Our university laboratory studies how walking changes as a body grows up and grows old. We need a small servo-driven humanoid robot that changes its own bodily proportions between those of a child and an adult, under its own power, while people watch. As a child it has shorter legs, arms and trunk and a relatively larger head. It must crawl, stand, squat and walk, upright or with the bent knees of an old person.

It works indoors on a flat, dry floor, in sessions of a few minutes. Students program it from a PC and repair it with hand tools. It must know its proportions at switch-on without a homing run. One switch, reached from above, must take the power from every joint. Our three-cell packs and bench supply give 11.1 V through XT60 plugs. Packs are changed without tools.

| Need | Target or limit |
|---|---|
| Robots a year | 2 |
| Height as adult | 600 mm at most (transport case) |
| Height lost as child | at least 10% |
| Head, wider or taller as child | at least 20% |
| Full change, either way | within 2 s |
| Mass with pack | 3 kg at most |
| Load in each hand, arm straight out | 0.1 kg |
| Standing on one leg | knee bent 30° |
| Knee bend, as child and adult | at least 110° |
| Walking on one pack | at least 4 min |
| Parts for one robot | about €6,000 |

The designer's answer:

**What the body has to carry**

I size everything at the mass limit: 3 kg, or 29.4 N.

- One leg, knee bent 30°: thigh and shin are 132 mm each, so the knee needs 29.4 N × 132 mm × sin 15° = 1.0 N m.
- The same stance at the hip's roll axis, 32.5 mm from the middle: 29.4 × 32.5 = 0.96 N m.
- A telescope in that leg carries up to 29.4 N.
- Crawling puts about a quarter of the weight, 7.4 N, on each fist, and half, 14.7 N, on one while the other is lifted.

**27 axes for €6,000**

That is €222 an axis, structure included. Motors with strain-wave gears and separate encoders don't fit that sum. Robot servos with gears, driver and position sensor inside should, but have yet to be quoted. Legs get servos of 1.2 N m continuous and 2.0 N m stall; arms get 0.6 and 1.0 N m. There are 19 turning joints and eight growth drives.

**Growing in under two seconds**

Trunk, thighs and shins carry weight while they change length. I weigh three drives:

| Drive | Result |
|---|---|
| Screw with 1 mm lead | Holds without power, but at the same gearing 17 mm takes 7.8 s, over many servo turns, so it needs homing |
| Crank and link | For 36 mm: radius 18 mm, 0.53 N m. A 54 mm link slants 19.5° and pushes the rods sideways with 10 N |
| Steep screw between two rods | Pushes along the rods with the same torque at every height |

The steep screw wins. A 31-tooth gear on the servo drives 17 teeth on the screw.

- **Legs:** a 12.7 mm lead gives 23.2 mm per servo turn. The 17 mm stroke takes 264°, inside the servo's 300°, so its absolute sensor knows the length at switch-on.
- **Trunk:** a 25.4 mm lead gives 36 mm in 280°.
- **Force:** 2π × 0.42 N m × 0.7 / 23.2 mm = 80 N continuous, against 29.4 N.

The price is that these screws don't lock.

The guide rods are 4 mm. With the knee bent 30°, fore-and-aft bending is worst in the shin, 86 mm above the ankle. The screw pushes 14.5 mm in front of the leg's axis, which adds to it: 29.4 × (86 × sin 15° + 14.5 × cos 15°) = 1,066 N mm. Over two rods that is 85 MPa. Sideways, the hip's 0.96 N m adds at most 76 MPa. Together that is at most 161 MPa, and shaft steel yields only above 300 MPa even unhardened.

The arms carry less, so they use the cheaper crank: radius 16.5 mm, 20 mm of travel, on two 3 mm rods. In crawling it needs about 14.7 × 16.5 = 0.24 N m, against 0.6.

The head splits down the middle. One small servo pushes each half out by 7 mm.

**Hips and ankles whose axes meet**

Stacking the roll servo above the pitch servo adds at least its 21 mm thickness at hip and ankle. That uses 42 of the 55 mm left under the height limit and separates the axes. I put the pitch servo in front and the roll servo behind, at right angles in one frame, so the axes cross. The ankle is the hip upside down, and one bracket serves both.

Pitch and roll joints in the legs are held on both sides, by the horn and by a 3 × 8 × 4 ball bearing opposite. Hip yaw can't be held that way. Its long hub runs in two bearings with centres 8.5 mm apart, which take 0.96 N m / 8.5 mm = 113 N each instead of the servo.

**Pieces for two robots a year**

Moulds and press tools can't pay at this number.

| Pieces | Material | Process and what it asks |
|---|---|---|
| Limb channels, yokes, waist, chest frame | aluminium 5052-H32, 1.2 mm | Laser cut and bent; inside radius 1.2 mm, holes clear of bends |
| Hip and foot brackets, soles, arm spines, line eyes | the same, 2 mm | Laser cut; the brackets also bent, inside radius 2 mm |
| Screw carriers, nut blocks, knee spacers, arm blocks, pelvis plate | aluminium 6061-T6 | Milled in two set-ups, with more for threads in the sides; bores open to the cutter |
| Cowls, back cover, fists, arm carriages, head core and sliders, side guides | PA12 | Printed; 1.5 mm cowl walls, rod seats drilled afterwards |
| Screw gears; servo gears | stainless steel 303; aluminium 6061-T6 | Turned and hobbed |
| Bearing spacers; horn washers | phosphor bronze; acetal | Turned; laser cut |
| Sole pads | natural rubber | Laser cut |
| Controller board | FR4 | Four-layer circuit board |

Screws, nuts, rods, polymer bushes, 28 ball bearings and all servos are bought.

**Power, stop and leads**

The pack slides into a sleeve on the back cover, held by a strap. A rocker on top of the cover holds a power transistor on; pressing it down cuts servos and logic together. The board has 28 sockets in seven columns, each column with an 8 A fuse, behind a 30 A main fuse. All servos stalled would draw 39 A, so a long stall can blow it. For programming, a PC plugs into the board through a window in the cover's right side.

Three-wire leads run up the outside of the legs, tied at the cheeks' windows, with slack behind the hips. They cross the waist behind the trunk drive and enter the back cover from below. Hanging outside, they are easy to reach, but they can snag: they need covers or clips along each limb, which the model doesn't have yet.

**Assembly and repair**

1. Fit the yaw servos and their bearings under the waist tray, then the trunk drive and waist panels.
2. Build each telescope round its finished screw drive. Add knee, shin, ankle and foot, then the hip frame, and hang the leg.
3. Screw the line eyes to the chest and lower it on to the trunk drive. Add board, cowl, head and arms.
4. Close the back cover and strap in the pack.

Once its leads are unplugged, each limb comes off at its horn screws and one bearing screw.

**Check against the brief**

| Target | Verdict |
|---|---|
| 2 a year | Met: no piece needs a mould or press tool |
| Height 600 mm | Met: 545 mm |
| 10% shorter | Met: 70 mm, 12.8% |
| Head 20% larger | Met: the shells go from 53 to 67 mm wide, 26%, and over the projecting screw heads it is 57 to 71 mm, 25%. Rods of 60 mm would stick out of the shut head and leave 18%, so they are 56 mm long; the open halves keep 13 mm of guidance |
| Change in 2 s | 0.75 s for the trunk at no-load speed; to be tested under load |
| 3 kg | Estimated at 2.4 to 2.7 kg; to be weighed |
| 0.1 kg in hand | 0.98 N × 260 mm = 0.255 N m, plus about 0.25 for the arm, against 0.6. To be tested |
| One leg, knee at 30° | Met on torque: 1.0 against 1.2 N m; balance to be tested |
| Knee 110° | Met: 130° of joint travel at both lengths |
| 11.1 V, XT60, pack change, stop | Met: 11.1 V servos, an XT60 on the board, a pack that slides out once its strap is undone, and one rocker that cuts all 28 sockets |
| Known proportions at switch-on | Met: every growth drive stays within one servo turn |
| Crawling and walking, upright or with bent knees | To be tested |
| 4 min of walking | 1 Ah at an estimated 10 A is 6 min; to be tested |
| €6,000 | Not costed: all parts have to be priced and added up before release; served by robot servos, bent sheet, printed covers and shared brackets |

Weak spots, all still open:

- Without power the joints give way and the telescopes sink. So the robot stands and walks only on two elastic lines from an overhead stand on wheels, which comes with it. They hook into an eye at each rear corner of the chest, 8 mm clear of the turning head. Their slack is set for each exercise, at most 120 mm: a squat at 90° takes 77 mm, the change to a child 70 mm. With lines that stretch by 30 mm, the jerk is 2 × 29.4 N × (120 + 30) / 30 = 294 N. One eye can take it all: its two screws then press on the 1.2 mm chest wall with 49 MPa, and the eye carries 21 MPa beside its hole, where this aluminium yields at about 160 MPa. The stand must carry 30 kg, with the lines inside its wheelbase. Lines and stand have yet to be drawn, and proved by dropping a 3 kg weight in them.
- The gaps shut completely, so fingers must stay out, and nothing keeps them out: this need is missed. Each gap needs a sleeve, fixed to one side and sliding over the other, that covers it at every length; its mass and its room beside leads and folded limbs have to be worked out. The model below still lacks the sleeves, and no robot may be released before they are in.
- A squat at 90° on both adult legs needs 14.7 N × 93 mm = 1.37 N m a knee at the mass limit. That is above continuous torque, so it can only be brief. The laboratory must say how long it has to last; then a heat test decides whether the knees need stronger servos.
- In some poses the legs meet each other, or a folded leg's ankle meets its hip. The motion program must avoid these; its limits have to be worked out before release.

design.py (build123d, millimetres) builds the pieces and their assembly, and ends with product, the parts list, where each made piece names the folder of its shop programs. Its other words: bodies: what moves as one, the first standing still; joins: how the copies of a body hold; joints: a tree, each at 0 in the pose drawn; flexible: thin and springy; stops: copies that meet at the end of a range; loops: pins that close a linkage; couples: gears, screws, belts and cables; cables: drawn only; order: each copy with the way it comes from, and how far; show: about six seconds of the product at work; yearly: how many are made in a year; spec: the ratings, loads, sizes and flows of such a product; drives: what moves each axis; tools: tool points with their payload; balances: it walks, flies, swims or balances. Part 1 of 3:

FILE: design.py
"""Growing humanoid: a servo robot whose head, trunk, upper arms, thighs and shins change their size."""
import math

from build123d import *


# ---- Sheet and holes
T, HEAVY_T = 1.2, 2                          # the heavy sheet is for hips, ankles, arm spines and line eyes
BEND_R = T
BEND = T + BEND_R                            # outside face to the end of a bend
M2, M2_CLEAR, M3, M3_CLEAR, PILOT, TAPPING_CLEAR = 2, 2.2, 3, 3.4, 1.7, 2.4
M25, M25_CLEAR, CLINCH_HOLE = 2.5, 2.9, 4.2  # thin sheet takes self-clinching nuts and studs M2.5
WALL = 1.5                                   # printed covers
PRESS, RUNNING, LEAD_IN = 0.03, 0.03, 0.3    # interference, play, chamfer
PRINTED_PRESS, PRINTED_PLAY = 0.1, 0.3

# ---- Standard servo 41 x 21 x 35: shaft along z, tail toward +x
NOSE, TAIL, SIDE, FACE, HORN = 10.5, 30.5, 10.5, 17, 22
BOSS_D, BOSS_CLEAR, HORN_D, HORN_T, HORN_PCD = 8, 8.2, 21, 3, 14
TAIL_HOLE, NOSE_HOLE, HOLE_Y, HOLE_DEPTH = 27, -6, 6, 7      # M2 case holes
OUTLET_Z = 10                                # from the back to where a lead leaves the case
CROSS_R, CROSS_Z, CROSS_T = 21, 27.6, 2      # the tall hub lets the cross pass over the arm block and the link
MINI_NOSE, MINI_TAIL, MINI_SIDE, MINI_H, MINI_LUG, MINI_LUGS, MINI_HORN = 6, 17, 6, 18, 12, (-8.5, 19.5), 22.3

# ---- Low-profile servo 39 x 21 x 25 over its rear boss, for hip yaw, the roll axes and the lead screws
LOW_CASE, LOW_TAIL, LOW_TAIL_HOLE, SPIGOT_D, SPIGOT_H = 24, 28.5, 25, 16, 1.8
LOW_BACK = LOW_CASE - FACE
HUB_D, HUB_PCD, YAW_HUB, YAW_HUB_THREAD = 15, 10, 32, 6      # aluminium hubs, short and long

# ---- Flanged ball bearings, all 4 wide, in seats N7: F693ZZ for idlers, F694ZZ for lead screws, F6702ZZ for hip yaw
BEARING_D, BEARING_W, FLANGE_D, FLANGE_T, RACE_D = 8, 4, 9.5, 0.9, 4.6
THRUST_D, THRUST_FLANGE_D, THRUST_FLANGE_T, THRUST_RACE_D = 11, 12.5, 1, 5.6
YAW_D, YAW_FLANGE_D, YAW_FLANGE_T, YAW_RACE_D = 21, 22.5, 0.8, 16.8
BEARING_SEAT, THRUST_SEAT, YAW_SEAT = (d - 0.01 for d in (BEARING_D, THRUST_D, YAW_D))
IDLER = HORN + T + FLANGE_T - BEARING_W      # servo's middle to the bearing's inner face
STANDOFF_D, STANDOFF_L = 4.2, 5              # self-clinching standoff M3
SHOULDER_D, SHOULDER_L, SHOULDER_THREAD = 3, 2.2, 3      # shoulder screw, M2 thread
M2_WASHER_D, M2_WASHER_T = 5, 0.3            # ISO 7089, on the arms' crank pins and the roll horns' screws
CLIP_T = 0.6                                 # DIN 6799
BUSH_WALL, BUSH_FLANGE, BUSH_PLAY, BUSH_PRESS = 0.75, 0.75, 0.05, 0.04       # flanged polymer bushes, which run dry

# ---- Skeleton, as posed
HIP_X, THIGH, SHIN, LEG_SPLAY = 32.5, 132, 132, 3
PAD_T, SOLE_T, ROLL_REACH = 4, 2, 30
ANKLE_Z = PAD_T + SOLE_T + ROLL_REACH
HIP_Z = ANKLE_Z + (THIGH + SHIN) * math.cos(math.radians(LEG_SPLAY))
YAW_Z = HIP_Z + ROLL_REACH + YAW_HUB         # hip yaw servos
WAIST_Z, WAIST_H, TRUNK_STROKE = YAW_Z + LOW_BACK, 33.5, 36
CHEST_Z, SHOULDER_H = WAIST_Z + WAIST_H + TRUNK_STROKE, 58.5
SHOULDER_X, ARM_REACH, UPPER_ARM = 80.5, 22.5, 155
ARM_SPLAY = {1: 9.5, -1: 7.5}                # left and right

# ---- Hip and ankle
YOKE_FRONT, YOKE_REAR, YOKE_GAP = -12, 14, 0.3                                   # depths
ROLL_Y = YOKE_REAR + LOW_BACK                # the roll servo lies behind the pitch servo
FRONT_IDLER = YOKE_FRONT + T - STANDOFF_L
ROLL_FRONT, ROLL_REAR, ROLL_W = FRONT_IDLER - (BEARING_W - FLANGE_T - HEAVY_T), ROLL_Y + HORN, 24
ROLL_SLOTS, ROLL_SLOT = (11, 16, 21), (12, 2)
FOOT_SCREWS = [(x, y) for x in (-8.5, 8.5) for y in (-9.5, 34)]
SOLE_IN, SOLE_OUT, SOLE_TOE, SOLE_HEEL, PAD_RIM = 22, 58, 50, 70, 8

# ---- Telescopes: heights count from the top edge of the lower member
WEB_Y, CHEEK_R = -22.2, 11.5                 # depth of the channels
LEG_STROKE, THIGH_SPLIT, SHIN_SPLIT, THIGH_WEB, SHIN_WEB = 17, 81, 67, 36, 18
BAR_FRONT, BAR_REAR, BAR_H, BAR_HALF, BAR_SCREW_X = WEB_Y + T, -8, 12, HORN, 12
CHEEK_SCREWS, CHEEK_THREAD = [(-11.2, z) for z in (-3, 3)], 6       # y, and z from the bar's middle
SCREW_Y, ROD_Y, LEG_ROD_X, TRUNK_ROD_X = -14.5, -16.5, 17.5, 36.5
ROD_D, ROD_SEAT, ROD_END, KNOCK_OUT, BUSH_FLANGE_D = 4, 10, 2, 2.5, 8
BUSH_D = ROD_D + 2 * BUSH_WALL
NUT_SET, NUT_D, NUT_L, NUT_FLANGE, NUT_SCREW_X = 4, 10, 8, 2, 8.5   # lead screw nut
# The screws are so steep that each stroke takes less than one turn of its servo; their core is 4.2
SCREW_D, LEG_LEAD, TRUNK_LEAD, SCREW_IN_NUT = 6.35, 12.7, 25.4, 7
JOURNAL_D, JOURNAL_FLATS, JOURNAL_END, SCREW_END = 4, 3, -16, -22
SPACER_H, SPACER_BORE = BAR_H - 2 * (BEARING_W - THRUST_FLANGE_T), JOURNAL_D + 0.1
MODULE, PINION_TEETH, WHEEL_TEETH, BACKLASH, GEAR_T, GEAR_TOP, MESH_ANGLE = 0.8, 17, 31, 0.1, 3.5, -13.5, 65
GEAR_HUB, GEAR_BORE, GEAR_FLATS = -BAR_H - THRUST_FLANGE_T - GEAR_TOP, JOURNAL_D + 0.04, JOURNAL_FLATS + 0.04
SERVO_GEAR_BORE, SERVO_GEAR_RECESS, CENTRES = 5, 1, MODULE * (PINION_TEETH + WHEEL_TEETH) / 2
MOTOR_X = CENTRES * math.cos(math.radians(MESH_ANGLE))
MOTOR_Y = SCREW_Y + CENTRES * math.sin(math.radians(MESH_ANGLE))
SHELF_TOP, SHELF_REAR, SHELF_STEP = GEAR_TOP - SERVO_GEAR_RECESS + HORN - FACE, 13, 30           # under the servo
MOTOR_SCREWS = [(MOTOR_X - LOW_TAIL_HOLE, MOTOR_Y + y) for y in (-HOLE_Y, HOLE_Y)]
GEAR_SLOT, VENT_D, VENT_PITCH = (22, 4.5), 3, 5.5
KNEE_TIP, KNEE_RANGE, SHIN_HEM, WINDOW_Y = 14, 130, 27, (-7, 5)
KNEE_STAY, KNEE_STEP, KNEE_TONGUE, KNEE_FORK = (14.5, 15.5), CHEEK_R + 1, 1.5, BOSS_D + 0.02     # knee spacers
KNEE_LIGHTENING_D, KNEE_LIGHTENING = 6, (21, 1.5)
TIE_Z, TIE_W, TIE_T, TIE_LOOP, TIE_TAIL, TIE_SHORT_TAIL = -30, 2.5, 1, 9, 50, 25                 # cable ties under knee and hip
GUIDE_Y, GUIDE_STUDS, GUIDE_TAB = 2, [(-4, -6), (4, -6)], 2.5

# ---- Pelvis, waist and chest
BODY_HALF = 45.1                             # inside of the side walls
WAIST_FRONT, WAIST_REAR, PANEL_LAP = -28.4, 54.4, 14                             # depths
PANEL_SCREW_Y, PANEL_SCREW_Z = 9.4, (8, 17)
PANEL_NUTS = [(y, z) for y in (WAIST_FRONT + PANEL_SCREW_Y, WAIST_REAR - PANEL_SCREW_Y) for z in PANEL_SCREW_Z]
BAR_ARM_X, BAR_ARM_REAR, BAR_ARM_SCREWS, BAR_ROOT_R = 39, 10, (-3, 6), 3.5
TRUNK_Y, BAR_LIGHTENING_D, BAR_LIGHTENING = -2, 9, [(x, SCREW_Y) for x in (-27, -16, 16, 27)]    # trunk drive
PELVIS_HALF, PELVIS_FRONT, PELVIS_H, PELVIS_BOSSES = 43.5, -28, 35, [(-17.5, -21), (17.5, -21)]
PLATE_T, HOUSING_R, HOUSING_H, YAW_RECESS_D, YAW_RECESS = 3, 13, 13.7, 23, 2.8   # pelvis plate
YAW_SPACER_H, YAW_SPACER_BORE = HOUSING_H - YAW_RECESS - 2 * (BEARING_W - YAW_FLANGE_T), HUB_D + 0.1
CHEST_FRONT, CHEST_REAR = BAR_FRONT, 33      # depths
MOUNT_TOP, MOUNT_SCREWS = 12, [(11, -14.5), (11, 14.5)]
CHEST_H = SHOULDER_H + MOUNT_TOP + T
PITCH_X = SHOULDER_X - ARM_REACH - HORN
COWL_HALF, COWL_FLAT, COWL_BEVEL, COWL_REAR = 48, 37, 7, -12
COWL_ROWS = [(1, -30), (6.5, -37), (19, -41), (66.5, -37), (CHEST_H, -23)]       # height, front
COWL_SCREW_Y, COWL_SCREW_Z, PLATE_SCREW_Y, PLATE_SCREW_Z = -16, (24, 60), 24, (22, 62)
EYE_D, EYE_HALF, EYE_Z = 5, 6, CHEST_H + 6   # for the lines that catch the robot
BOARD, BOARD_CORNER, BOARD_T, BOARD_Z, SPACER_L = (84, 56), 2, 1.6, 41, 22
BOARD_Y = CHEST_REAR - T + STANDOFF_L
BOARD_HOLES = [(x, y) for x in (-37.5, 37.5) for y in (-23.5, 23.5)]
COVER_Y, COVER_BOTTOM, COVER_WALL, SWITCH_Y = BOARD_Y + BOARD_T + SPACER_L, 12, 2, 52
BATTERY, BATTERY_PLAY, STRAP_W, STRAP_T = (70, 20, 35), 1, 10, 1.2               # in a sleeve on the back cover
SLEEVE_Y = COVER_Y + COVER_WALL + STRAP_T + BATTERY_PLAY + BATTERY[1]            # inside of the sleeve's rear wall
SLEEVE_MOUTH = BATTERY[0] - BODY_HALF
SOCKET_PITCH, SOCKET_ROW, SOCKET_COLUMNS = (9.2, 7.2), -23, 7                    # servo sockets
BATTERY_PLUG, SWITCH_PLUG, FUSE, SERIAL_PLUG = (-37.2, 0), (37, -16.2), (-22, 23.6), (34.9, 3)
WIRE_D, POWER_D, STRAND, PIN_PITCH, POWER_PITCH, PLUG_L = 1.1, 3.4, 2.4, 2.54, 7.2, 22

# ---- Arm: heights count from the shoulder roll axis
CRANK_Z, CRANK_R, CRANK_ANGLE, LINK_L, LINK_T, LINK_W, LINK_X, LINK_Y = -65, 16.5, 25, 50, 2, 6, 8.5, -25.2
CRANK_PIN = (CRANK_R * math.cos(math.radians(CRANK_ANGLE)), CRANK_Z - CRANK_R * math.sin(math.radians(CRANK_ANGLE)))
LINK_Z = CRANK_PIN[1] - math.sqrt(LINK_L ** 2 - (CRANK_PIN[0] - LINK_X) ** 2)
ARM_STROKE, ARM_BLOCK_TOP, ARM_GUIDE, ARM_FOOT, ARM_FRONT, SPINE_END = 20, CRANK_Z + 1, 22, 10, -24.5, -86
ARM_BLOCK_END, ARM_NOTCH, ARM_WINDOW = ARM_BLOCK_TOP - ARM_GUIDE, (4.5, 5.7), ((-9, 9), (-15, 11))
ARM_ROD_D, ARM_RODS, ARM_ROD_SEAT, ARM_ROD_END = 3, [(-8, -21), (8, -21)], 11.5, 1.5
ARM_BUSH_D, ARM_BUSH_L, ARM_BUSH_FLANGE_D = ARM_ROD_D + 2 * BUSH_WALL, 5, 7.5                    # two on each rod
CARRIAGE_TOP, CARRIAGE_END, CARRIAGE_HALF = ARM_BLOCK_END - BUSH_FLANGE - ARM_STROKE, ARM_REACH - UPPER_ARM, 13
ARM_ROD_REACH, WASHER_T = ARM_ROD_SEAT + ARM_STROKE + ARM_GUIDE + 2 * BUSH_FLANGE, 2
WRIST, CUFF, CUFF_HALF, FOREARM_W, FOREARM_HALF = -75, 8, 14.8, 16, SIDE + 0.3

# ---- Head: heights count from the neck horn
HEAD_HALF, HEAD_DEPTH, HEAD_LOW, HEAD_TOP, HEAD_STROKE = 26.5, 24.5, -1.8, 31, 7
CORE_T, CORE_HALF, HEAD_SERVO_Z, HEAD_ROD_D, HEAD_ROD_L, HEAD_ROD_Y, HEAD_ROD_Z = 2, 8, 4, 2, 56, 20, 22.5
CORE_SLOT, HEAD_ROD_PLAY, HEAD_CLIP_D, HEAD_CLIP_T = 4.3, 0.2, 1.5, 0.4           # two E-clips keep each rod
CORE_NOSE, CORE_ARCH = -10.3, (3, 12)        # the lead's way under the core's front
HEAD_CRANK, HEAD_PIN_X, HEAD_SCREW_Y, HEAD_ROD_CLEAR = 11, 3.5, 12, 2.5
HEAD_LEAD, GROMMET_HOLE, GROMMET_BORE, GROMMET_D, GROMMET_LIP = (9, -14.8), 6, 3.5, 8, 1
HEAD_PIN_Y = math.sqrt(HEAD_CRANK ** 2 - HEAD_PIN_X ** 2)
HEAD_PIN_OPEN = math.sqrt(HEAD_CRANK ** 2 - (HEAD_PIN_X + HEAD_STROKE) ** 2)

X, Y, Z = Vector(1, 0, 0), Vector(0, 1, 0), Vector(0, 0, 1)
BOTH = (1, -1)
CUT, KEEP = Mode.SUBTRACT, Mode.INTERSECT
UP, DOWN = (Align.CENTER, Align.CENTER, Align.MIN), (Align.CENTER, Align.CENTER, Align.MAX)
HORN_HOLES = [(a * HORN_PCD / 8 ** 0.5, b * HORN_PCD / 8 ** 0.5) for a in BOTH for b in BOTH]
TAIL_HOLES = [(TAIL_HOLE, s * HOLE_Y) for s in BOTH]
NOSE_HOLES, LOW_TAIL_HOLES = ([(x, s * HOLE_Y) for s in BOTH] for x in (NOSE_HOLE, LOW_TAIL_HOLE))
CASE_HOLES, LOW_HOLES = TAIL_HOLES + NOSE_HOLES, LOW_TAIL_HOLES + NOSE_HOLES
HANGING_HOLES = [(y, -x) for x, y in CASE_HOLES]         # of a servo whose tail points down
HUB_HOLES = [(a * HUB_PCD / 8 ** 0.5, b * HUB_PCD / 8 ** 0.5) for a in BOTH for b in BOTH]


# ======== Features that many pieces share
def at(point, z_dir, x_dir=None):
    return Location(Plane(origin=point, z_dir=z_dir, x_dir=x_dir))


def block(xs, ys, zs, mode=Mode.ADD):
    """A box between two values on each axis."""
    with Locations((sum(xs) / 2, sum(ys) / 2, sum(zs) / 2)):
        Box(*(abs(b - a) for a, b in (xs, ys, zs)), mode=mode)


def boss(d, z0, z1, points=((0, 0),), mode=Mode.ADD):
    """Upright cylinders."""
    with Locations(*[(x, y, min(z0, z1)) for x, y in points]):
        Cylinder(d / 2, abs(z1 - z0), align=UP, mode=mode)


def drill(d, depth, face, points):
    """Holes from points on a face that looks along `face`."""
    with Locations(*[at(p, face) for p in points]):
        Cylinder(d / 2, depth, align=DOWN, mode=CUT)


def circles(d, points, mode=CUT):
    with Locations(*points):
        Circle(d / 2, mode=mode)


def outline(corners, r=0):
    """A polygon; r rounds all its corners."""
    with BuildSketch() as s:
        Polygon(*corners, align=None)
        if r:
            fillet(s.vertices(), r)
    return s.sketch


def plate(xs, ys, r=0):
    """A rectangle between two values on each axis."""
    (x0, x1), (y0, y1) = sorted(xs), sorted(ys)
    return outline([(x0, y0), (x1, y0), (x1, y1), (x0, y1)], r)


def channel(inside, legs, t=T):
    """Section of a U bent from sheet, to a radius of t: the web's outside lies on y = 0, the legs rise to y = legs."""
    with BuildSketch() as s:
        RectangleRounded(inside + 2 * t, 2 * legs, 2 * t, align=(Align.CENTER, Align.MIN))
        with Locations((0, t)):
            RectangleRounded(inside, 2 * legs, t, align=(Align.CENTER, Align.MIN), mode=CUT)
        Rectangle(2 * inside, legs, align=(Align.CENTER, Align.MIN), mode=KEEP)
    return s.sketch


def angle(along_x, along_y):
    """Section of an L bent from sheet, with its outer corner on the origin."""
    with BuildSketch() as s:
        with Locations((along_x + T, 0)):
            add(channel(2 * along_x, along_y))
        Rectangle(along_x, along_y, align=(Align.MIN, Align.MIN), mode=KEEP)
    return s.sketch


def horn_pattern():
    """Takes a servo horn (four M2 on a circle of 14) or an idler bearing (seat 8 N7)."""
    circles(BEARING_SEAT, [(0, 0)])
    circles(M2_CLEAR, HORN_HOLES)


def symmetric(right):
    """The corners of a right half, and then their mirror images."""
    return right + [(-x, y) for x, y in reversed(right)]


def lead_ins(d, face, points):
    """Chamfers the mouths of holes in a face that looks along `face`."""
    with Locations(*[at(p, face) for p in points]):
        Cone(d / 2 - 0.1, d / 2 + LEAD_IN, LEAD_IN + 0.1, align=DOWN, mode=CUT)


def seat(d, z0, z1, points):
    """A reamed through hole with a lead-in at each end."""
    boss(d, z0, z1, points, CUT)
    for z, way in ((z1, Z), (z0, -Z)):
        lead_ins(d, way, [(x, y, z) for x, y in points])


def through(sketch, plane, mode=CUT):
    extrude(plane * sketch, amount=200, both=True, mode=mode)


def turned(profile, mode=Mode.ADD):
    """Revolves (radius, z) corners about z."""
    revolve(Plane.XZ * outline(profile), Axis.Z, mode=mode)


# ======== Bought parts
def servo_body(tail, bottom, seam):
    extrude(Pos(Z=bottom) * plate((-NOSE, tail), (-SIDE, SIDE), 1.5), amount=FACE - bottom)
    chamfer(edges().filter_by(Plane.XY), 0.8)
    for z in (bottom + 5, seam):             # seams of the three-part case
        extrude(Pos(Z=z) * (plate((-NOSE - 1, tail + 1), (-SIDE - 1, SIDE + 1)) - plate((0.3 - NOSE, tail - 0.3), (0.3 - SIDE, SIDE - 0.3), 1.2)), amount=0.4, mode=CUT)
    for s in BOTH:                           # lead outlets
        block((tail - 5, tail), (s * (SIDE - 3), s * SIDE), (bottom + OUTLET_Z - 3, bottom + OUTLET_Z + 3), CUT)


def make_servo_case():
    with BuildPart() as case:
        servo_body(TAIL, -FACE, FACE - 8)
        boss(BOSS_D, FACE, FACE + 1)
        boss(6, FACE - 5, FACE + 1, mode=CUT)
        drill(M2, HOLE_DEPTH, Z, [(x, y, FACE) for x, y in TAIL_HOLES])
        drill(M2, HOLE_DEPTH, -Z, [(x, y, -FACE) for x, y in CASE_HOLES])
        boss(BOSS_D, -FACE, 0.5 - IDLER)
        boss(RACE_D, -FACE, -IDLER)
        drill(M3, HOLE_DEPTH, -Z, [(0, 0, -IDLER)])
    return case.part


def make_low_case():
    """A spigot round the shaft and a boss on the back locate it."""
    with BuildPart() as case:
        servo_body(LOW_TAIL, -LOW_BACK, FACE - 8)
        boss(SPIGOT_D - RUNNING, FACE, FACE + SPIGOT_H)
        boss(BOSS_D, FACE + 1, FACE + SPIGOT_H, mode=CUT)
        boss(6, FACE - 5, FACE + 1, mode=CUT)
        drill(M2, HOLE_DEPTH, Z, [(x, y, FACE) for x, y in LOW_TAIL_HOLES])
        drill(M2, HOLE_DEPTH, -Z, [(x, y, -LOW_BACK) for x, y in LOW_HOLES])
        boss(BOSS_D, -LOW_BACK, -LOW_BACK - 1)
    return case.part


def servo_shaft(top):
    """Output shaft and horn hub, with the head of the centre screw."""
    boss(5.94, FACE - 4.9, top)
    boss(BOSS_D - 0.4, FACE + 1.05, top)
    boss(6, top - 1.6, top, mode=CUT)
    boss(4.6, top - 1.6, top - 0.2)


def make_servo_horn():
    with BuildPart() as horn:
        boss(HORN_D, HORN - HORN_T, HORN)
        servo_shaft(HORN)
        drill(M2, HORN_T, Z, [(x, y, HORN) for x, y in HORN_HOLES])
    return horn.part


def make_servo_hub(top, thread):
    with BuildPart() as hub:
        boss(HUB_D - 0.02, HORN - HORN_T, top)
        chamfer(hub.edges().group_by(Axis.Z)[-1], LEAD_IN)
        servo_shaft(top)
        drill(M2, thread, Z, [(x, y, top) for x, y in HUB_HOLES])
    return hub.part


def make_cross_horn():
    with BuildPart() as horn:
        with BuildSketch(Plane.XY.offset(CROSS_Z)):
            with PolarLocations(0, 4):
                add(outline([(0, -3.2), (CROSS_R - 2.4, -2.4), (CROSS_R - 2.4, 2.4), (0, 3.2)]))
            with PolarLocations(CROSS_R - 2.4, 4):
                Circle(2.4)
            Circle(5)
            circles(SHOULDER_D + 0.05, [(CRANK_R, 0)])
            with PolarLocations(11.5, 4):
                Circle(0.7, mode=CUT)
        extrude(amount=CROSS_T)
        servo_shaft(CROSS_Z + CROSS_T)
    return horn.part


def make_mini_case():
    with BuildPart() as case:
        extrude(plate((-MINI_NOSE, MINI_TAIL), (-MINI_SIDE, MINI_SIDE), 1), amount=MINI_H)
        extrude(Pos(Z=MINI_LUG) * plate((MINI_LUGS[0] - 2.2, MINI_LUGS[1] + 2.2), (-4, 4), 1), amount=2)
        drill(TAPPING_CLEAR, 2, Z, [(x, 0, MINI_LUG + 2) for x in MINI_LUGS])
        boss(11, MINI_H, MINI_H + 0.6)
        boss(4.8, MINI_H - 3, MINI_H + 1, mode=CUT)
    return case.part


def make_mini_horn():
    with BuildPart() as horn:
        with BuildSketch(Plane.XY.offset(MINI_HORN - 3)):
            SlotCenterToCenter(2 * HEAD_CRANK, 5)
            Circle(3.5)
            circles(M2, [(s * HEAD_CRANK, 0) for s in BOTH])
        extrude(amount=3)
        boss(4.74, MINI_H - 2.9, MINI_HORN)
    return horn.part


def make_outer_ring(d, flange_d, flange_t, race_d):
    """The flange's outer face is on z = 0, the ring lies below it."""
    shield, r = d / 2 - 0.6, race_d / 2 + 0.05
    with BuildPart() as ring:
        turned([(r, -0.3), (shield, -0.3), (shield, 0), (flange_d / 2, 0), (flange_d / 2, -flange_t), (d / 2, -flange_t), (d / 2, 0.2 - BEARING_W),
                (d / 2 - 0.2, -BEARING_W), (shield, -BEARING_W), (shield, 0.3 - BEARING_W), (r, 0.3 - BEARING_W)])
    return ring.part


def make_bush(rod, length, flange_d):
    """The flange stands on z = 0, the sleeve lies below it."""
    bore, r, end = (rod + BUSH_PLAY) / 2, (rod + BUSH_PRESS) / 2 + BUSH_WALL, BUSH_FLANGE - length
    with BuildPart() as bush:
        turned([(bore + LEAD_IN, BUSH_FLANGE), (flange_d / 2, BUSH_FLANGE), (flange_d / 2, 0), (r, 0), (r, end + LEAD_IN), (r - LEAD_IN, end), (bore, end), (bore, BUSH_FLANGE - LEAD_IN)])
    return bush.part


def make_screw(d, length, head_d, head_h, rim, crown, point=0.24, tip=None):
    with BuildPart() as screw:
        turned([(0, -length), (tip or d / 2 - point, -length), (d / 2, point - length), (d / 2, 0), (head_d / 2, 0), (head_d / 2, rim), (crown / 2, head_h), (0, head_h)])
        if d >= M25:
            extrude(Pos(Z=head_h) * Face(Wire.make_polygon([Vector({M25: 0.87, M3: 1.15}[d], 0).rotate(Axis.Z, 60 * k) for k in range(6)])), amount=-1, mode=CUT)
        else:
            block((-1, 1), (-0.25, 0.25), (head_h - 0.8, head_h), CUT)
            block((-0.25, 0.25), (-1, 1), (head_h - 0.8, head_h), CUT)
    return screw.part


def make_pan_screw(length):
    return make_screw(M2, length, 4, 1.6, 0.7, 2.4)


def make_washer_screw(length):
    """Pan head screw with a captive washer, whose bearing face is on z = 0."""
    with BuildPart() as screw:
        add(Pos(Z=M2_WASHER_T) * make_pan_screw(length))
        boss(M2_WASHER_D, 0, M2_WASHER_T)
    return screw.part


def make_button_screw(length, d=M3):
    return make_screw(d, length, *{M25: (4.7, 1.4, 0.3, 1.9, 0.3), M3: (5.7, 1.65, 0.45, 2.8, 0.36)}[d])


def make_clinch_nut():
    with BuildPart() as nut:
        boss(6.3, 0, 1.5)
        boss(CLINCH_HOLE, -0.9, 0)
        boss(M25, -0.9, 1.5, mode=CUT)
    return nut.part


def make_stud(length):
    with BuildPart() as stud:
        turned([(0, 0), (M25 / 2, 0), (M25 / 2, length - 0.3), (M25 / 2 - 0.3, length), (0, length)])
    return stud.part


def make_nut():
    with BuildPart() as nut:
        with BuildSketch():
            RegularPolygon(2.5, 6, major_radius=False)
            circles(M25, [(0, 0)])
        extrude(amount=2)
    return nut.part


def make_lock_nut():
    with BuildPart() as nut:
        with BuildSketch():
            RegularPolygon(2.75, 6, major_radius=False)
        extrude(amount=2.4)
        boss(5.2, 2.4, 4)
        boss(M3, 0, 4, mode=CUT)
    return nut.part


def make_tapping_screw(length):
    return make_screw(2.2, length, 4.2, 1.8, 1, 2.8, 1.76, 0.2)


def make_shoulder_screw():
    with BuildPart() as screw:
        boss(M2, -SHOULDER_THREAD, 0)
        boss(SHOULDER_D - 0.03, 0, SHOULDER_L)
        boss(5, SHOULDER_L, SHOULDER_L + 1.3)
        block((-2.5, 2.5), (-0.3, 0.3), (SHOULDER_L + 0.7, SHOULDER_L + 1.3), CUT)
    return screw.part


def make_tube(d, bore, z0, z1):
    """Standoff, heat-set insert, washer and a bearing's inner ring."""
    with BuildPart() as tube:
        boss(d, z0, z1)
        boss(bore, z0, z1, mode=CUT)
    return tube.part


def make_board_spacer():
    with BuildPart() as spacer:
        with BuildSketch():
            RegularPolygon(2.5, 6, major_radius=False)
        extrude(amount=SPACER_L)
        boss(M3, -6, 0)
        drill(M3, 7, Z, [(0, 0, SPACER_L)])
    return spacer.part


def make_clip(groove, outside, t=CLIP_T):
    with BuildPart() as clip:
        boss(outside, 0, t)
        boss(groove, 0, t, mode=CUT)
        block((0, outside), (-0.42 * groove, 0.42 * groove), (0, t), CUT)
    return clip.part


def make_rod(d, groove, reach, end):
    """Ground shaft, from z = 0 down to its E-clip groove at -reach."""
    r, low = d / 2, -reach - CLIP_T - 0.05
    with BuildPart() as rod:
        turned([(0, 0), (r - 0.5, 0), (r, -0.5), (r, -reach), (groove / 2, -reach), (groove / 2, low), (r, low), (r, 0.3 - reach - end), (r - 0.3, -reach - end), (0, -reach - end)])
    return rod.part


def rod_reach(stroke):
    return ROD_SEAT + NUT_SET + stroke + BAR_H + BUSH_FLANGE


def make_head_rod():
    r = HEAD_ROD_D / 2
    with BuildPart() as rod:
        turned([(0, 0), (r - 0.2, 0), (r, 0.2), (r, HEAD_ROD_L - 0.2), (r - 0.2, HEAD_ROD_L), (0, HEAD_ROD_L)])
        for s in BOTH:
            outer, inner = (HEAD_ROD_L / 2 + s * x for x in (CORE_SLOT, CORE_SLOT - HEAD_CLIP_T - 0.04))
            turned([(HEAD_CLIP_D / 2, outer), (r, outer), (r, inner), (HEAD_CLIP_D / 2, inner)], CUT)
    return rod.part


def make_lead_screw(stroke):
    """A nut on its M3 end clamps gear, inner rings and spacer against the shoulder."""
    r, top = JOURNAL_D / 2, stroke + NUT_SET - NUT_FLANGE + SCREW_IN_NUT
    with BuildPart() as screw:
        turned([(0, top), (SCREW_D / 2 - 0.7, top), (SCREW_D / 2, top - 0.7), (SCREW_D / 2, THRUST_FLANGE_T), (r, THRUST_FLANGE_T), (r, JOURNAL_END + LEAD_IN),
                (r - LEAD_IN, JOURNAL_END), (M3 / 2, JOURNAL_END), (M3 / 2, SCREW_END + LEAD_IN), (M3 / 2 - LEAD_IN, SCREW_END), (0, SCREW_END)])
        for s in BOTH:
            block((s * JOURNAL_FLATS / 2, s * r), (-r, r), (JOURNAL_END, GEAR_TOP + GEAR_HUB + 0.3), CUT)
    return screw.part


def make_lead_nut():
    with BuildPart() as nut:
        with BuildSketch():
            SlotOverall(2 * NUT_SCREW_X + 5, NUT_D + 1)
            circles(M2_CLEAR, [(s * NUT_SCREW_X, 0) for s in BOTH])
        extrude(amount=-NUT_FLANGE)
        boss(NUT_D - 0.04, 0, NUT_L)
        boss(SCREW_D + 0.06, -NUT_FLANGE, NUT_L, mode=CUT)
    return nut.part


def make_battery():
    length, depth, height = BATTERY
    with BuildPart() as pack:
        Box(*BATTERY)
        fillet(pack.edges().filter_by(Axis.X), 2)
        block((length / 2, length / 2 + 4), (-6.2, 6.2), (height / 2 - 8, height / 2 - 2))       # balance plug JST XH, tucked against the end
    return pack.part


def make_battery_strap():
    """Round the pack's length and the sleeve's rear wall."""
    (x0, x1), (y0, y1) = (-BODY_HALF - WALL, SLEEVE_MOUTH), (SLEEVE_Y - BATTERY[1], SLEEVE_Y + WALL)
    with BuildPart() as strap:
        with BuildSketch():
            add(plate((x0 - STRAP_T, x1 + STRAP_T), (y0 - STRAP_T, y1 + STRAP_T), STRAP_T))
            add(plate((x0, x1), (y0, y1)), mode=CUT)
        extrude(amount=STRAP_W / 2, both=True)
    return strap.part


def make_switch():
    with BuildPart() as switch:
        block((-10.5, 10.5), (-7.5, 7.5), (0, 2))
        block((-9.5, 9.5), (-6.35, 6.35), (-11, 0))
        extrude(Plane.XZ * outline([(-8.3, 2), (8.3, 2), (8.3, 5), (-8.3, 3)]), amount=5, both=True)
        for s in BOTH:
            block((s * 3.1, s * 3.9), (-2.4, 2.4), (-17, -11))
    return switch.part


def make_grommet():
    bore, groove, rim = GROMMET_BORE / 2, GROMMET_HOLE / 2, GROMMET_D / 2
    with BuildPart() as grommet:
        turned([(bore, GROMMET_LIP), (rim - 0.5, GROMMET_LIP), (rim, 0), (groove, 0), (groove, -T), (rim, -T), (rim - 0.5, -T - GROMMET_LIP), (bore, -T - GROMMET_LIP)])
    return grommet.part


def make_cable_tie(tail):
    """A loop through the window of a cheek, round its rear edge and the leads beside it."""
    far, (near, rear) = HORN + TIE_LOOP, (WINDOW_Y[1], CHEEK_R)
    with BuildPart() as tie:
        with BuildSketch():
            add(plate((HORN - TIE_T, far + TIE_T), (near - TIE_T, rear + TIE_T), 1.5))
            add(plate((far, far + tail), (near + 1, near + 1 + TIE_T)))
            add(plate((HORN, far), (near, rear)), mode=CUT)
        extrude(amount=TIE_W / 2, both=True)
        block((far, far + 4), (near - 1, near + 3.6), (-2.3, 2.3))
    return tie.part


def make_lead_plug():
    """A mated pair of three-pin servo plugs, along z."""
    with BuildPart() as plug:
        extrude(plate((-4.5, 4.5), (-2, 2), 0.8), amount=PLUG_L / 2, both=True)
        block((-3, 3), (-2, -1.6), (-2, 6), CUT)
    return plug.part


# ======== Hips, ankles and feet
def make_roll_bracket():
    """Origin on the roll axis, web on top; upside down it carries the sole."""
    half, middle = ROLL_W / 2, (ROLL_FRONT + ROLL_REAR) / 2
    with BuildPart() as bracket:
        extrude(Plane.YZ * (Pos(middle, ROLL_REACH) * Rot(Z=180) * channel(ROLL_REAR - ROLL_FRONT, ROLL_REACH + half + 1, HEAVY_T)), amount=half, both=True)
        with BuildSketch(Plane.XZ):
            add(plate((-half, half), (0, ROLL_REACH)))
            Circle(half)
            circles(BEARING_SEAT, [(0, 0)])
            with Locations(*[(0, z) for z in ROLL_SLOTS]):
                SlotOverall(*ROLL_SLOT, mode=CUT)
        extrude(amount=100, both=True, mode=KEEP)
        drill(M2_CLEAR, HEAVY_T, Y, [(x, ROLL_REAR + HEAVY_T, z) for x, z in HORN_HOLES])
        drill(M2_CLEAR, HEAVY_T, Z, [(x, y, ROLL_REACH) for x, y in HUB_HOLES + FOOT_SCREWS])
        drill(3.5, HEAVY_T, Z, [(0, 0, ROLL_REACH)])     # way to the hub's centre screw
    return bracket.part


def make_rear_yoke():
    """Joins the roll servo's back to both faces of the pitch servo."""
    with BuildPart() as yoke:
        extrude(Pos(0, YOKE_REAR, -TAIL) * Rot(Z=180) * channel(2 * FACE, YOKE_REAR - YOKE_GAP), amount=NOSE + TAIL)
        drill(BOSS_CLEAR, T, Y, [(0, YOKE_REAR, 0)])
        drill(M2_CLEAR, T, Y, [(y, YOKE_REAR, -x) for x, y in LOW_HOLES])
        through(plate((-11, 11), (-20.5, -8), 4), Plane.XZ)      # lightening
        with BuildSketch(Plane.YZ):
            Circle(BOSS_CLEAR / 2)
            circles(M2_CLEAR, [(y, z) for y, z in HANGING_HOLES if y > 0], Mode.ADD)
        extrude(amount=HORN, both=True, mode=CUT)
    return yoke.part


def make_front_yoke(hand=1):
    """Carries the roll idler in front of the pitch servo, whose horn looks along hand * x."""
    side, band = -FACE - T, 15
    with BuildPart() as yoke:
        extrude(Pos(side, YOKE_FRONT, -TAIL) * angle(band - side, -YOKE_FRONT - YOKE_GAP), amount=NOSE + TAIL)
        through(outline([(side, NOSE), (band, NOSE), (band, -1), (2, -12), (-11, -25), (-11, -TAIL), (side, -TAIL)]), Plane.XZ, KEEP)
        through(outline([(-12.5, -1), (-12.5, -15), (-5.5, -8)], 0.8), Plane.XZ)
        drill(STANDOFF_D, T, -Y, [(0, YOKE_FRONT, 0)])
        drill(BOSS_CLEAR, T, -X, [(side, 0, 0)])
        drill(M2_CLEAR, T, -X, [(side, y, z) for y, z in HANGING_HOLES if y < 0])
        if hand < 0:
            mirror(about=Plane.YZ, mode=Mode.REPLACE)
    return yoke.part


def make_front_yoke_a():
    return make_front_yoke(1)


def make_front_yoke_b():
    return make_front_yoke(-1)


def make_sole_plate():
    """Origin under the ankle; turned over, it is the other foot's."""
    with BuildPart() as sole:
        with BuildSketch():
            add(plate((-SOLE_IN, SOLE_OUT), (-SOLE_TOE, SOLE_HEEL), 3))
            with Locations((31, (SOLE_HEEL - SOLE_TOE) / 2)), GridLocations(10, 12, 3, 8):
                Circle(2, mode=CUT)
            circles(M2, FOOT_SCREWS)
        extrude(amount=SOLE_T)
    return sole.part


def make_sole_pad():
    with BuildPart() as pad:
        with BuildSketch():
            add(plate((-SOLE_IN, SOLE_OUT), (-SOLE_TOE, SOLE_HEEL), 3))
            add(plate((PAD_RIM - SOLE_IN, SOLE_OUT - PAD_RIM), (PAD_RIM - SOLE_TOE, SOLE_HEEL - PAD_RIM), 3), mode=CUT)
        extrude(amount=PAD_T)
    return pad.part


# ======== Thighs and shins
def leg_channel(z0, z1):
    extrude(Pos(0, WEB_Y, z0) * channel(2 * HORN, CHEEK_R + 1 - WEB_Y), amount=z1 - z0)


def pivot_cheek(web_near, web_far, window):
    """Side view of a cheek with a round end on the origin; the web lies between the two heights."""
    free, waist = WEB_Y + BEND + 0.5, math.copysign(4, web_far)
    with BuildSketch() as cheek:
        add(outline([(WEB_Y, web_far), (WEB_Y, web_near), (free, web_near), (-CHEEK_R, waist), (-CHEEK_R, 0), (CHEEK_R, 0), (CHEEK_R, web_far)]))
        Circle(CHEEK_R)
        horn_pattern()
        add(plate(WINDOW_Y, window, 5), mode=CUT)         # lightening
    return cheek.sketch


def web_holes(d, points):
    drill(d, T, -Y, [(x, WEB_Y, z) for x, z in points])


def bar_holes(z):
    """A cross bar at that height is screwed to the web and to both cheeks."""
    web_holes(M3_CLEAR, [(s * BAR_SCREW_X, z) for s in BOTH])
    for s in BOTH:
        drill(M25_CLEAR, T, s * X, [(s * (HORN + T), y, z + up) for y, up in CHEEK_SCREWS])


def make_upper_member(web, split, columns):
    """Origin on the joint that it hangs from."""
    bottom = LEG_STROKE - split
    row = bottom + NUT_SET + BAR_H / 2
    screws = [(s * BAR_SCREW_X, row) for s in BOTH]
    rows = [z for k in range(-1, 5) if (z := row + k * VENT_PITCH) < -web - 3.5]
    with BuildPart() as member:
        leg_channel(bottom, CHEEK_R + 1)
        through(pivot_cheek(-web, bottom, (bottom + 14, -17)), Plane.YZ, KEEP)
        bar_holes(row)
        web_holes(VENT_D, [p for z in rows for k in columns if (p := (k * BAR_SCREW_X / 2, z)) not in screws])
    return member.part


def make_upper_thigh():
    return make_upper_member(THIGH_WEB, THIGH_SPLIT, (-2, -1, 0, 1, 2))


def make_upper_shin():
    return make_upper_member(SHIN_WEB, SHIN_SPLIT, (-2, -1, 1, 2))


def carrier_holes(top):
    """Screw holes for the carrier, and the slot that the screw's gear turns in."""
    bar_holes(top - BAR_H / 2)
    extrude(Plane.XZ * (Pos(0, top + GEAR_TOP - GEAR_T / 2) * plate(*[(-v / 2, v / 2) for v in GEAR_SLOT], 1)), amount=-WEB_Y, mode=CUT)


def make_lower_thigh():
    """Origin on the knee axis."""
    top, free, hem, half = THIGH - THIGH_SPLIT, WEB_Y + BEND + 0.5, 4, HORN + T
    with BuildPart() as member:
        leg_channel(-KNEE_TIP, top)
        through(outline([(WEB_Y, top), (WEB_Y, -KNEE_TIP), (free, -KNEE_TIP), (free, hem), (-14, hem), (-8, 22), (9.3, 23.8), (CHEEK_R, 28), (CHEEK_R, top)]), Plane.YZ, KEEP)
        right = [(half, top), (half, hem), (half - BEND - 0.5, hem), (half - BEND - 0.5, 1), (11, -KNEE_TIP)]
        through(outline(symmetric(right)), Plane.XZ, KEEP)
        carrier_holes(top)
        web_holes(VENT_D, [(7 * (k - (n - 1) / 2), 22 - row * VENT_PITCH) for row, n in enumerate((4, 5, 4)) for k in range(n)] + [(0, 2)])
        with BuildSketch(Plane.YZ):
            circles(M2_CLEAR, [(y, x) for x, y in TAIL_HOLES], Mode.ADD)
            circles(M25_CLEAR, [(-KNEE_STAY[1], KNEE_STAY[0])], Mode.ADD)
            circles(M25, [(GUIDE_Y + y, top + z) for y, z in GUIDE_STUDS], Mode.ADD)
        extrude(amount=half, both=True, mode=CUT)
    return member.part


def make_lower_shin():
    """Origin on the ankle axis."""
    top = SHIN - SHIN_SPLIT
    with BuildPart() as member:
        leg_channel(-CHEEK_R - 1, top)
        through(pivot_cheek(top - SHIN_HEM, top, (17, 42)), Plane.YZ, KEEP)
        carrier_holes(top)
    return member.part


def knee_spacer_outline(hand):
    """In the knee servo's frame; the arm points forward, along hand * y."""
    (x, y), half, nose, tail, pad = KNEE_STAY, 9, NOSE_HOLE - 3, TAIL_HOLE + 3, 3.7
    corners = [(nose, -half), (tail, -half), (tail, half), (x + pad, half), (x + pad, y + pad), (x - pad, y + pad), (x - pad, half), (nose, half)]
    with BuildSketch() as plan:
        add(outline([(a, hand * b) for a, b in corners[::hand]]))
        fillet([v for v in plan.vertices() if abs(v.Y - hand * half) < 0.01 and nose < v.X < tail], BAR_ROOT_R)
        Circle(KNEE_FORK / 2, mode=CUT)
        add(plate((nose, 0), (-KNEE_FORK / 2, KNEE_FORK / 2)), mode=CUT)
        chamfer(plan.vertices().group_by(Axis.X)[0], 0.8)
    return plan.sketch


def make_knee_spacer(hand=1):
    """Between the knee servo and a cheek. Its fork holds the servo's boss; the folded shin passes over its thin tongue."""
    with BuildPart() as spacer:
        extrude(knee_spacer_outline(1), amount=HORN - FACE)
        extrude(Pos(Z=KNEE_TONGUE) * Rot(Z=KNEE_RANGE - 90) * plate((-TAIL, KNEE_STEP), (-TAIL, TAIL)), amount=HORN - FACE, mode=CUT)
        boss(M2_CLEAR, 0, HORN - FACE, CASE_HOLES, CUT)
        boss(M25, 0, HORN - FACE, [KNEE_STAY], CUT)
        boss(KNEE_LIGHTENING_D, 0, HORN - FACE, [KNEE_LIGHTENING], CUT)
        if hand < 0:
            mirror(about=Plane.XZ, mode=Mode.REPLACE)
    return spacer.part


def make_knee_spacer_b():
    return make_knee_spacer(-1)


def make_side_guide():
    """Held on studs in the lower thigh's inner cheek (x = 0), it laps over the upper thigh."""
    with BuildPart() as guide:
        extrude(Plane.XZ * outline([(0, -11), (GUIDE_TAB, -11), (GUIDE_TAB, 0), (5, 2), (5, 25), (1, 25), (0.3, 23.5), (0.3, -0.3), (0, -0.3)]), amount=8, both=True)
        drill(M25_CLEAR, GUIDE_TAB, X, [(GUIDE_TAB, y, z) for y, z in GUIDE_STUDS])
    return guide.part


# ======== Lead screw drives; the bars are hidden by the channels
def bar_outline(trunk, shelf):
    """Plan of a cross bar: between the leg's cheeks, or with arms along the trunk's side walls."""
    half = BODY_HALF if trunk else BAR_HALF
    right = [(half - 1.5, BAR_FRONT), (half, BAR_FRONT + 1.5)]
    if trunk:
        right += [(half, BAR_ARM_REAR), (BAR_ARM_X, BAR_ARM_REAR), (BAR_ARM_X, BAR_REAR)] + [(BAR_HALF, BAR_REAR)] * shelf
    if shelf:
        right += [(BAR_HALF, SHELF_REAR - 3), (BAR_HALF - 3, SHELF_REAR)]
    elif not trunk:
        right += [(half, BAR_REAR)]
    with BuildSketch() as plan:
        add(outline(symmetric(right)))
        if trunk:
            fillet([v for v in plan.vertices() if abs(v.Y - BAR_REAR) < 0.01], BAR_ROOT_R)
    return plan.sketch


def bar_fixing(trunk):
    z = -BAR_H / 2
    if trunk:
        for s in BOTH:
            drill(M2, BODY_HALF - BAR_ARM_X, s * X, [(s * BODY_HALF, y, z) for y in BAR_ARM_SCREWS])
        boss(BAR_LIGHTENING_D, -BAR_H, 0, BAR_LIGHTENING, CUT)
    else:
        drill(M3, BAR_REAR - BAR_FRONT, -Y, [(s * BAR_SCREW_X, BAR_FRONT, z) for s in BOTH])
        for s in BOTH:
            drill(M25, CHEEK_THREAD, s * X, [(s * BAR_HALF, y, z + up) for y, up in CHEEK_SCREWS])


def rod_places(trunk):
    return [(s * (TRUNK_ROD_X if trunk else LEG_ROD_X), ROD_Y) for s in BOTH]


def make_carrier(trunk):
    """Holds the lead screw's bearings, the guide bushes and, on its shelf, the servo, whose spigot sets the gears' centres."""
    with BuildPart() as carrier:
        extrude(bar_outline(trunk, True), amount=-BAR_H)
        block((-SHELF_STEP, SHELF_STEP), (BAR_REAR, SHELF_REAR), (SHELF_TOP, 0), CUT)
        seat(THRUST_SEAT, -BAR_H, 0, [(0, SCREW_Y)])
        seat(SPIGOT_D, -BAR_H, SHELF_TOP, [(MOTOR_X, MOTOR_Y)])
        seat(BUSH_D, -BAR_H, 0, rod_places(trunk))
        boss(M2_CLEAR, -BAR_H, 0, MOTOR_SCREWS, CUT)
        bar_fixing(trunk)
    return carrier.part


def make_leg_carrier():
    return make_carrier(False)


def make_trunk_carrier():
    return make_carrier(True)


def make_nut_block(trunk):
    """Holds the nut and the guide rods, which are pressed to the floors of their seats. In the robot its face z = 0 looks down."""
    with BuildPart() as bar:
        extrude(bar_outline(trunk, False), amount=-BAR_H)
        seat(NUT_D, -BAR_H, 0, [(0, SCREW_Y)])
        boss(ROD_D - PRESS, -ROD_SEAT, 0, rod_places(trunk), CUT)
        lead_ins(ROD_D - PRESS, Z, [(x, y, 0) for x, y in rod_places(trunk)])
        boss(KNOCK_OUT, -BAR_H, 0, rod_places(trunk), CUT)
        boss(M2, -BAR_H, 0, [(s * NUT_SCREW_X, SCREW_Y) for s in BOTH], CUT)
        bar_fixing(trunk)
    return bar.part


def make_leg_nut_block():
    return make_nut_block(False)


def make_trunk_nut_block():
    return make_nut_block(True)


def make_bearing_spacer():
    """Lies between the inner rings of a lead screw's two bearings."""
    with BuildPart() as spacer:
        boss(THRUST_RACE_D, 0, SPACER_H)
        boss(SPACER_BORE, 0, SPACER_H, mode=CUT)
    return spacer.part


def gear_teeth(count):
    """Involute spur gear, 20 degrees, with a tooth on +x."""
    pitch, pressure = MODULE * count / 2, math.radians(20)
    base, root, tip = pitch * math.cos(pressure), pitch - 1.25 * MODULE, pitch + MODULE
    involute = lambda a: math.tan(a) - a
    half = lambda r: (math.pi * MODULE / 2 - BACKLASH) / (2 * pitch) + involute(pressure) - involute(math.acos(min(base / r, 1)))
    with BuildSketch() as teeth:
        with BuildLine():
            for k in range(count):
                p = lambda r, s, n=k: Vector(r, 0).rotate(Axis.Z, n * 360 / count + s * math.degrees(half(r)))
                for s in BOTH:
                    Line(p(root, s), p(base, s))
                    ThreePointArc(p(base, s), p((base + tip) / 2, s), p(tip, s))
                ThreePointArc(p(tip, -1), p(tip, 0), p(tip, 1))
                RadiusArc(p(root, 1), p(root, -1, k + 1), -root)
        make_face()
    return teeth.sketch


def make_screw_gear():
    """Its teeth end flush with the channel's web."""
    with BuildPart() as gear:
        extrude(gear_teeth(PINION_TEETH), amount=-GEAR_T)
        boss(THRUST_RACE_D, 0, GEAR_HUB)
        with BuildSketch():                  # for the two flats of the journal
            Circle(GEAR_BORE / 2)
            Rectangle(GEAR_FLATS, GEAR_BORE + 1, mode=KEEP)
        extrude(amount=GEAR_T, both=True, mode=CUT)
    return gear.part


def make_servo_gear():
    """A recess centres it on the servo's hub."""
    with BuildPart() as gear:
        extrude(gear_teeth(WHEEL_TEETH), amount=-GEAR_T)
        boss(HUB_D, -SERVO_GEAR_RECESS, 0, mode=CUT)
        boss(SERVO_GEAR_BORE, -GEAR_T, 0, mode=CUT)
        boss(M2_CLEAR, -GEAR_T, 0, HUB_HOLES, CUT)
    return gear.part


# ======== Pelvis and waist: origin on the underside of the waist's floor
def yaw_holes(holes):
    return [(s * HIP_X + y, x) for s in BOTH for x, y in holes]


def cable_way(grow=0):
    """The legs' leads come up through it."""
    return plate((-38 - grow, 38 + grow), (35.2 - grow, 48 + grow), 4 + grow)


def make_edge_strip():
    with BuildPart() as strip:
        extrude(Pos(Z=-GROMMET_LIP) * cable_way(GROMMET_LIP), amount=T + 2 * GROMMET_LIP)
        extrude(cable_way(2) - cable_way(), amount=T, mode=CUT)
        through(cable_way(-0.8), Plane.XY)
    return strip.part


def make_waist_tray():
    with BuildPart() as tray:
        extrude(Plane.XZ.offset(-WAIST_FRONT - BEND) * channel(2 * BODY_HALF, WAIST_H), amount=WAIST_FRONT - WAIST_REAR + 2 * BEND)
        with BuildSketch():
            circles(BOSS_CLEAR, yaw_holes([(0, 0)]), Mode.ADD)
            circles(M2_CLEAR, yaw_holes(LOW_HOLES), Mode.ADD)
            circles(TAPPING_CLEAR, PELVIS_BOSSES, Mode.ADD)
            circles(8.5, [(x, y + TRUNK_Y) for x, y in rod_places(True)], Mode.ADD)
            add(cable_way())
            add(plate((-18, 18), (-8, 28), 4))           # lightening
        extrude(amount=T, mode=CUT)
        with BuildSketch(Plane.YZ):
            circles(CLINCH_HOLE, PANEL_NUTS, Mode.ADD)
            circles(M2_CLEAR, [(y + TRUNK_Y, WAIST_H - BAR_H / 2) for y in BAR_ARM_SCREWS], Mode.ADD)
            add(plate((14, 36), (8, 27), 4))             # lightening
        extrude(amount=COWL_HALF, both=True, mode=CUT)
    return tray.part


def make_waist_panel():
    """Perforated front of the waist, on y = 0."""
    with BuildPart() as panel:
        extrude(channel(2 * (BODY_HALF + T), PANEL_LAP), amount=WAIST_H)
        with BuildSketch(Plane.XZ):
            for d, z in ((5, 9.5), (5, 17), (3.5, 24.5)):
                circles(d, [(s * (9 + 7.5 * k), z) for s in BOTH for k in range(5)], Mode.ADD)
        extrude(amount=-T, mode=CUT)
        with BuildSketch(Plane.YZ):
            circles(M25_CLEAR, [(PANEL_SCREW_Y, z) for z in PANEL_SCREW_Z], Mode.ADD)
        extrude(amount=COWL_HALF, both=True, mode=CUT)
    return panel.part


def pelvis_plate_outline():
    side, front, rear = HIP_X + HOUSING_R + 0.5, PELVIS_FRONT + 3, LOW_TAIL_HOLE + 3.5
    return outline(symmetric([(21, front), (side, -7.5), (side, 5), (HIP_X + 9.5, rear), (HIP_X - 9.5, rear), (HIP_X - HOUSING_R - 2, 10)]), BAR_ROOT_R)


def pelvis_plate_window():
    return plate((-14, 14), (-15, 0), BAR_ROOT_R)


def make_pelvis_plate():
    """Ties the yaw servos together and holds two bearings round each hub, which take the leg's bending. Its face z = 0 lies on the servos."""
    hips = yaw_holes([(0, 0)])
    with BuildPart() as floor:
        extrude(pelvis_plate_outline(), amount=PLATE_T)
        extrude(pelvis_plate_window(), amount=PLATE_T, mode=CUT)
        boss(2 * HOUSING_R, PLATE_T, HOUSING_H, hips)
        boss(YAW_RECESS_D, 0, YAW_RECESS, hips, CUT)
        seat(YAW_SEAT, YAW_RECESS, HOUSING_H, hips)
        boss(M2_CLEAR, 0, PLATE_T, yaw_holes(LOW_TAIL_HOLES), CUT)
        boss(TAPPING_CLEAR, 0, PLATE_T, PELVIS_BOSSES, CUT)
    return floor.part


def make_yaw_spacer():
    """Lies between the inner rings of a hip's two bearings."""
    with BuildPart() as spacer:
        boss(YAW_RACE_D, 0, YAW_SPACER_H)
        boss(YAW_SPACER_BORE, 0, YAW_SPACER_H, mode=CUT)
    return spacer.part

def make_pelvis_cowl():
    side = -SIDE - 0.5
    with BuildPart() as cowl:
        extrude(plate((-PELVIS_HALF, PELVIS_HALF), (PELVIS_FRONT, side)), amount=-PELVIS_H)
        chamfer(cowl.edges().group_by(Axis.Y)[0].group_by(Axis.Z)[0], 1)
        fillet(cowl.edges().filter_by(Axis.Z).group_by(Axis.Y)[0], 2.5)
        block((WALL - PELVIS_HALF, PELVIS_HALF - WALL), (PELVIS_FRONT + WALL, side), (-PELVIS_H, 0), CUT)
        block((-17, 17), (PELVIS_FRONT, PELVIS_FRONT + WALL + 1.2), (-32, -4))
        block((-16, 16), (PELVIS_FRONT, PELVIS_FRONT + WALL), (-31, -5), CUT)
        with BuildSketch(Plane.XZ):
            for s in BOTH:
                add(plate((s * 22, s * 34), (-29, -6), 0.8))
        extrude(amount=-PELVIS_FRONT, mode=CUT)
        with BuildSketch(Plane.YZ):          # ribs of the grille
            with Locations((PELVIS_FRONT, -18)), GridLocations(0, 3.4, 1, 7):
                add(outline([(0, -0.4), (WALL, -1.2), (WALL, 1.6), (0, 0.4)]))
        extrude(amount=13, both=True)
        for s in BOTH:                       # gussets
            extrude(Pos(Z=-PELVIS_H) * outline([(s * (PELVIS_HALF - 1), side), (s * (PELVIS_HALF - 1), PELVIS_FRONT + 1), (s * 26, PELVIS_FRONT + 1)]), amount=WALL, dir=Z)
        for x, y in PELVIS_BOSSES:
            block((x - 2.8, x + 2.8), (PELVIS_FRONT + 1, y + 2.8), (-LOW_CASE, 0))
        drill(PILOT, 8, Z, [(x, y, 0) for x, y in PELVIS_BOSSES])
        drill(PILOT, 8, -Z, [(x, y, -LOW_CASE) for x, y in PELVIS_BOSSES])
    return cowl.part


# ======== Chest: origin on the lower edge of its side walls
def make_chest_frame():
    with BuildPart() as frame:
        extrude(Plane.XZ.offset(-CHEST_FRONT) * (Pos(0, CHEST_H) * Rot(Z=180) * channel(2 * BODY_HALF, CHEST_H)), amount=CHEST_FRONT - CHEST_REAR)
        for s in BOTH:                       # the shoulder servos lie in these
            block((s * (BODY_HALF - 4), s * COWL_HALF), (-SIDE - 0.3, SIDE + 0.3), (SHOULDER_H - TAIL - 0.3, CHEST_H), CUT)
        with BuildSketch(Plane.XY.offset(CHEST_H)):
            Circle(HORN_D / 2 + 0.5)
            circles(M2_CLEAR, [(y, x) for x, y in TAIL_HOLES], Mode.ADD)
            circles(M25_CLEAR, [(s * (PITCH_X - FACE + x), y) for s in BOTH for x, y in MOUNT_SCREWS], Mode.ADD)
            circles(GROMMET_HOLE, [HEAD_LEAD], Mode.ADD)
        extrude(amount=-T, mode=CUT)
        with BuildSketch(Plane.YZ):
            circles(M2_CLEAR, [(y + TRUNK_Y, NUT_SET + BAR_H / 2) for y in BAR_ARM_SCREWS], Mode.ADD)
            circles(M25_CLEAR, [(PLATE_SCREW_Y, z) for z in PLATE_SCREW_Z], Mode.ADD)
            circles(CLINCH_HOLE, [(COWL_SCREW_Y, z) for z in COWL_SCREW_Z], Mode.ADD)
        extrude(amount=COWL_HALF, both=True, mode=CUT)
    return frame.part


def make_shoulder_mount():
    """Origin on the back of the shoulder pitch servo, on its axis."""
    reach, wide = MOUNT_SCREWS[0][0] + 5, MOUNT_SCREWS[1][1] + 5
    with BuildPart() as mount:
        extrude(Plane.XZ * (Pos(-T, MOUNT_TOP) * Rot(Z=-90) * angle(MOUNT_TOP + TAIL, reach + T)), amount=wide, both=True)
        right = [(-T, SIDE), (BEND_R + 1, SIDE), (reach - 10, wide), (reach, wide)]
        through(outline(right + [(x, -y) for x, y in reversed(right)]), Plane.XY, KEEP)
        drill(BOSS_CLEAR, T, -X, [(-T, 0, 0)])
        drill(M2_CLEAR, T, -X, [(-T, y, z) for y, z in HANGING_HOLES])
        drill(CLINCH_HOLE, T, Z, [(x, y, MOUNT_TOP) for x, y in MOUNT_SCREWS])
    return mount.part


def make_board_plate():
    """Rear wall of the chest."""
    low, high = BOARD_Z - BOARD[1] / 2, BOARD_Z + BOARD[1] / 2
    with BuildPart() as wall:
        extrude(Pos(0, CHEST_REAR, low) * Rot(Z=180) * channel(2 * (BODY_HALF - T), CHEST_REAR - PLATE_SCREW_Y + 5), amount=high - low)
        drill(STANDOFF_D, T, Y, [(x, CHEST_REAR, BOARD_Z + z) for x, z in BOARD_HOLES])
        through(plate((-29, 29), (low + 8, high - 8), 5), Plane.XZ)
        for s in BOTH:
            drill(CLINCH_HOLE, T, s * X, [(s * BODY_HALF, PLATE_SCREW_Y, z) for z in PLATE_SCREW_Z])
    return wall.part


def make_line_eye():
    """A strap outside the chest's side wall, under the board plate's screws; a line from the overhead stand hooks into its top."""
    with BuildPart() as eye:
        with BuildSketch(Plane.YZ):
            add(plate((PLATE_SCREW_Y - EYE_HALF, PLATE_SCREW_Y + EYE_HALF), (PLATE_SCREW_Z[0] - 5, EYE_Z + EYE_HALF), 5))
            circles(M25_CLEAR, [(PLATE_SCREW_Y, z) for z in PLATE_SCREW_Z])
            circles(EYE_D, [(PLATE_SCREW_Y, EYE_Z)])
        extrude(amount=HEAVY_T / 2, both=True)
    return eye.part


def cowl_section(z, front, inset):
    right = [(COWL_FLAT - 0.3 * inset, front + inset), (COWL_HALF - inset, front + COWL_BEVEL + 0.7 * inset), (COWL_HALF - inset, COWL_REAR + inset)]
    return Pos(Z=z) * outline(symmetric(right))


def make_chest_cowl():
    inner = [(2.5, -29.6), (7.5, -36.4), COWL_ROWS[2], (65.2, -37), (CHEST_H - WALL, -23)]
    with BuildPart() as cowl:
        loft([cowl_section(z, y, 0) for z, y in COWL_ROWS], ruled=True)
        loft([cowl_section(z, y, WALL) for z, y in inner], ruled=True, mode=CUT)
        block((WALL - COWL_HALF, COWL_HALF - WALL), (CHEST_FRONT - 0.3, 0), (0, CHEST_H), CUT)
        block((-12.5, 12.5), (BAR_FRONT + TRUNK_Y - 1, 0), (0, NUT_SET), CUT)        # for the lead screw's nut
        for s in BOTH:
            with BuildSketch(Plane.XZ.offset(30)):       # louvres
                with Locations(*[Location((s * 35, z), s * 30) for z in (28, 34, 40)]):
                    SlotOverall(16.5, 2)
                add(plate((s * 38, s * 45), (48, 63), 0.8))
            extrude(amount=15, mode=CUT)
            drill(M25_CLEAR, WALL, s * X, [(s * COWL_HALF, COWL_SCREW_Y, z) for z in COWL_SCREW_Z])
    return cowl.part
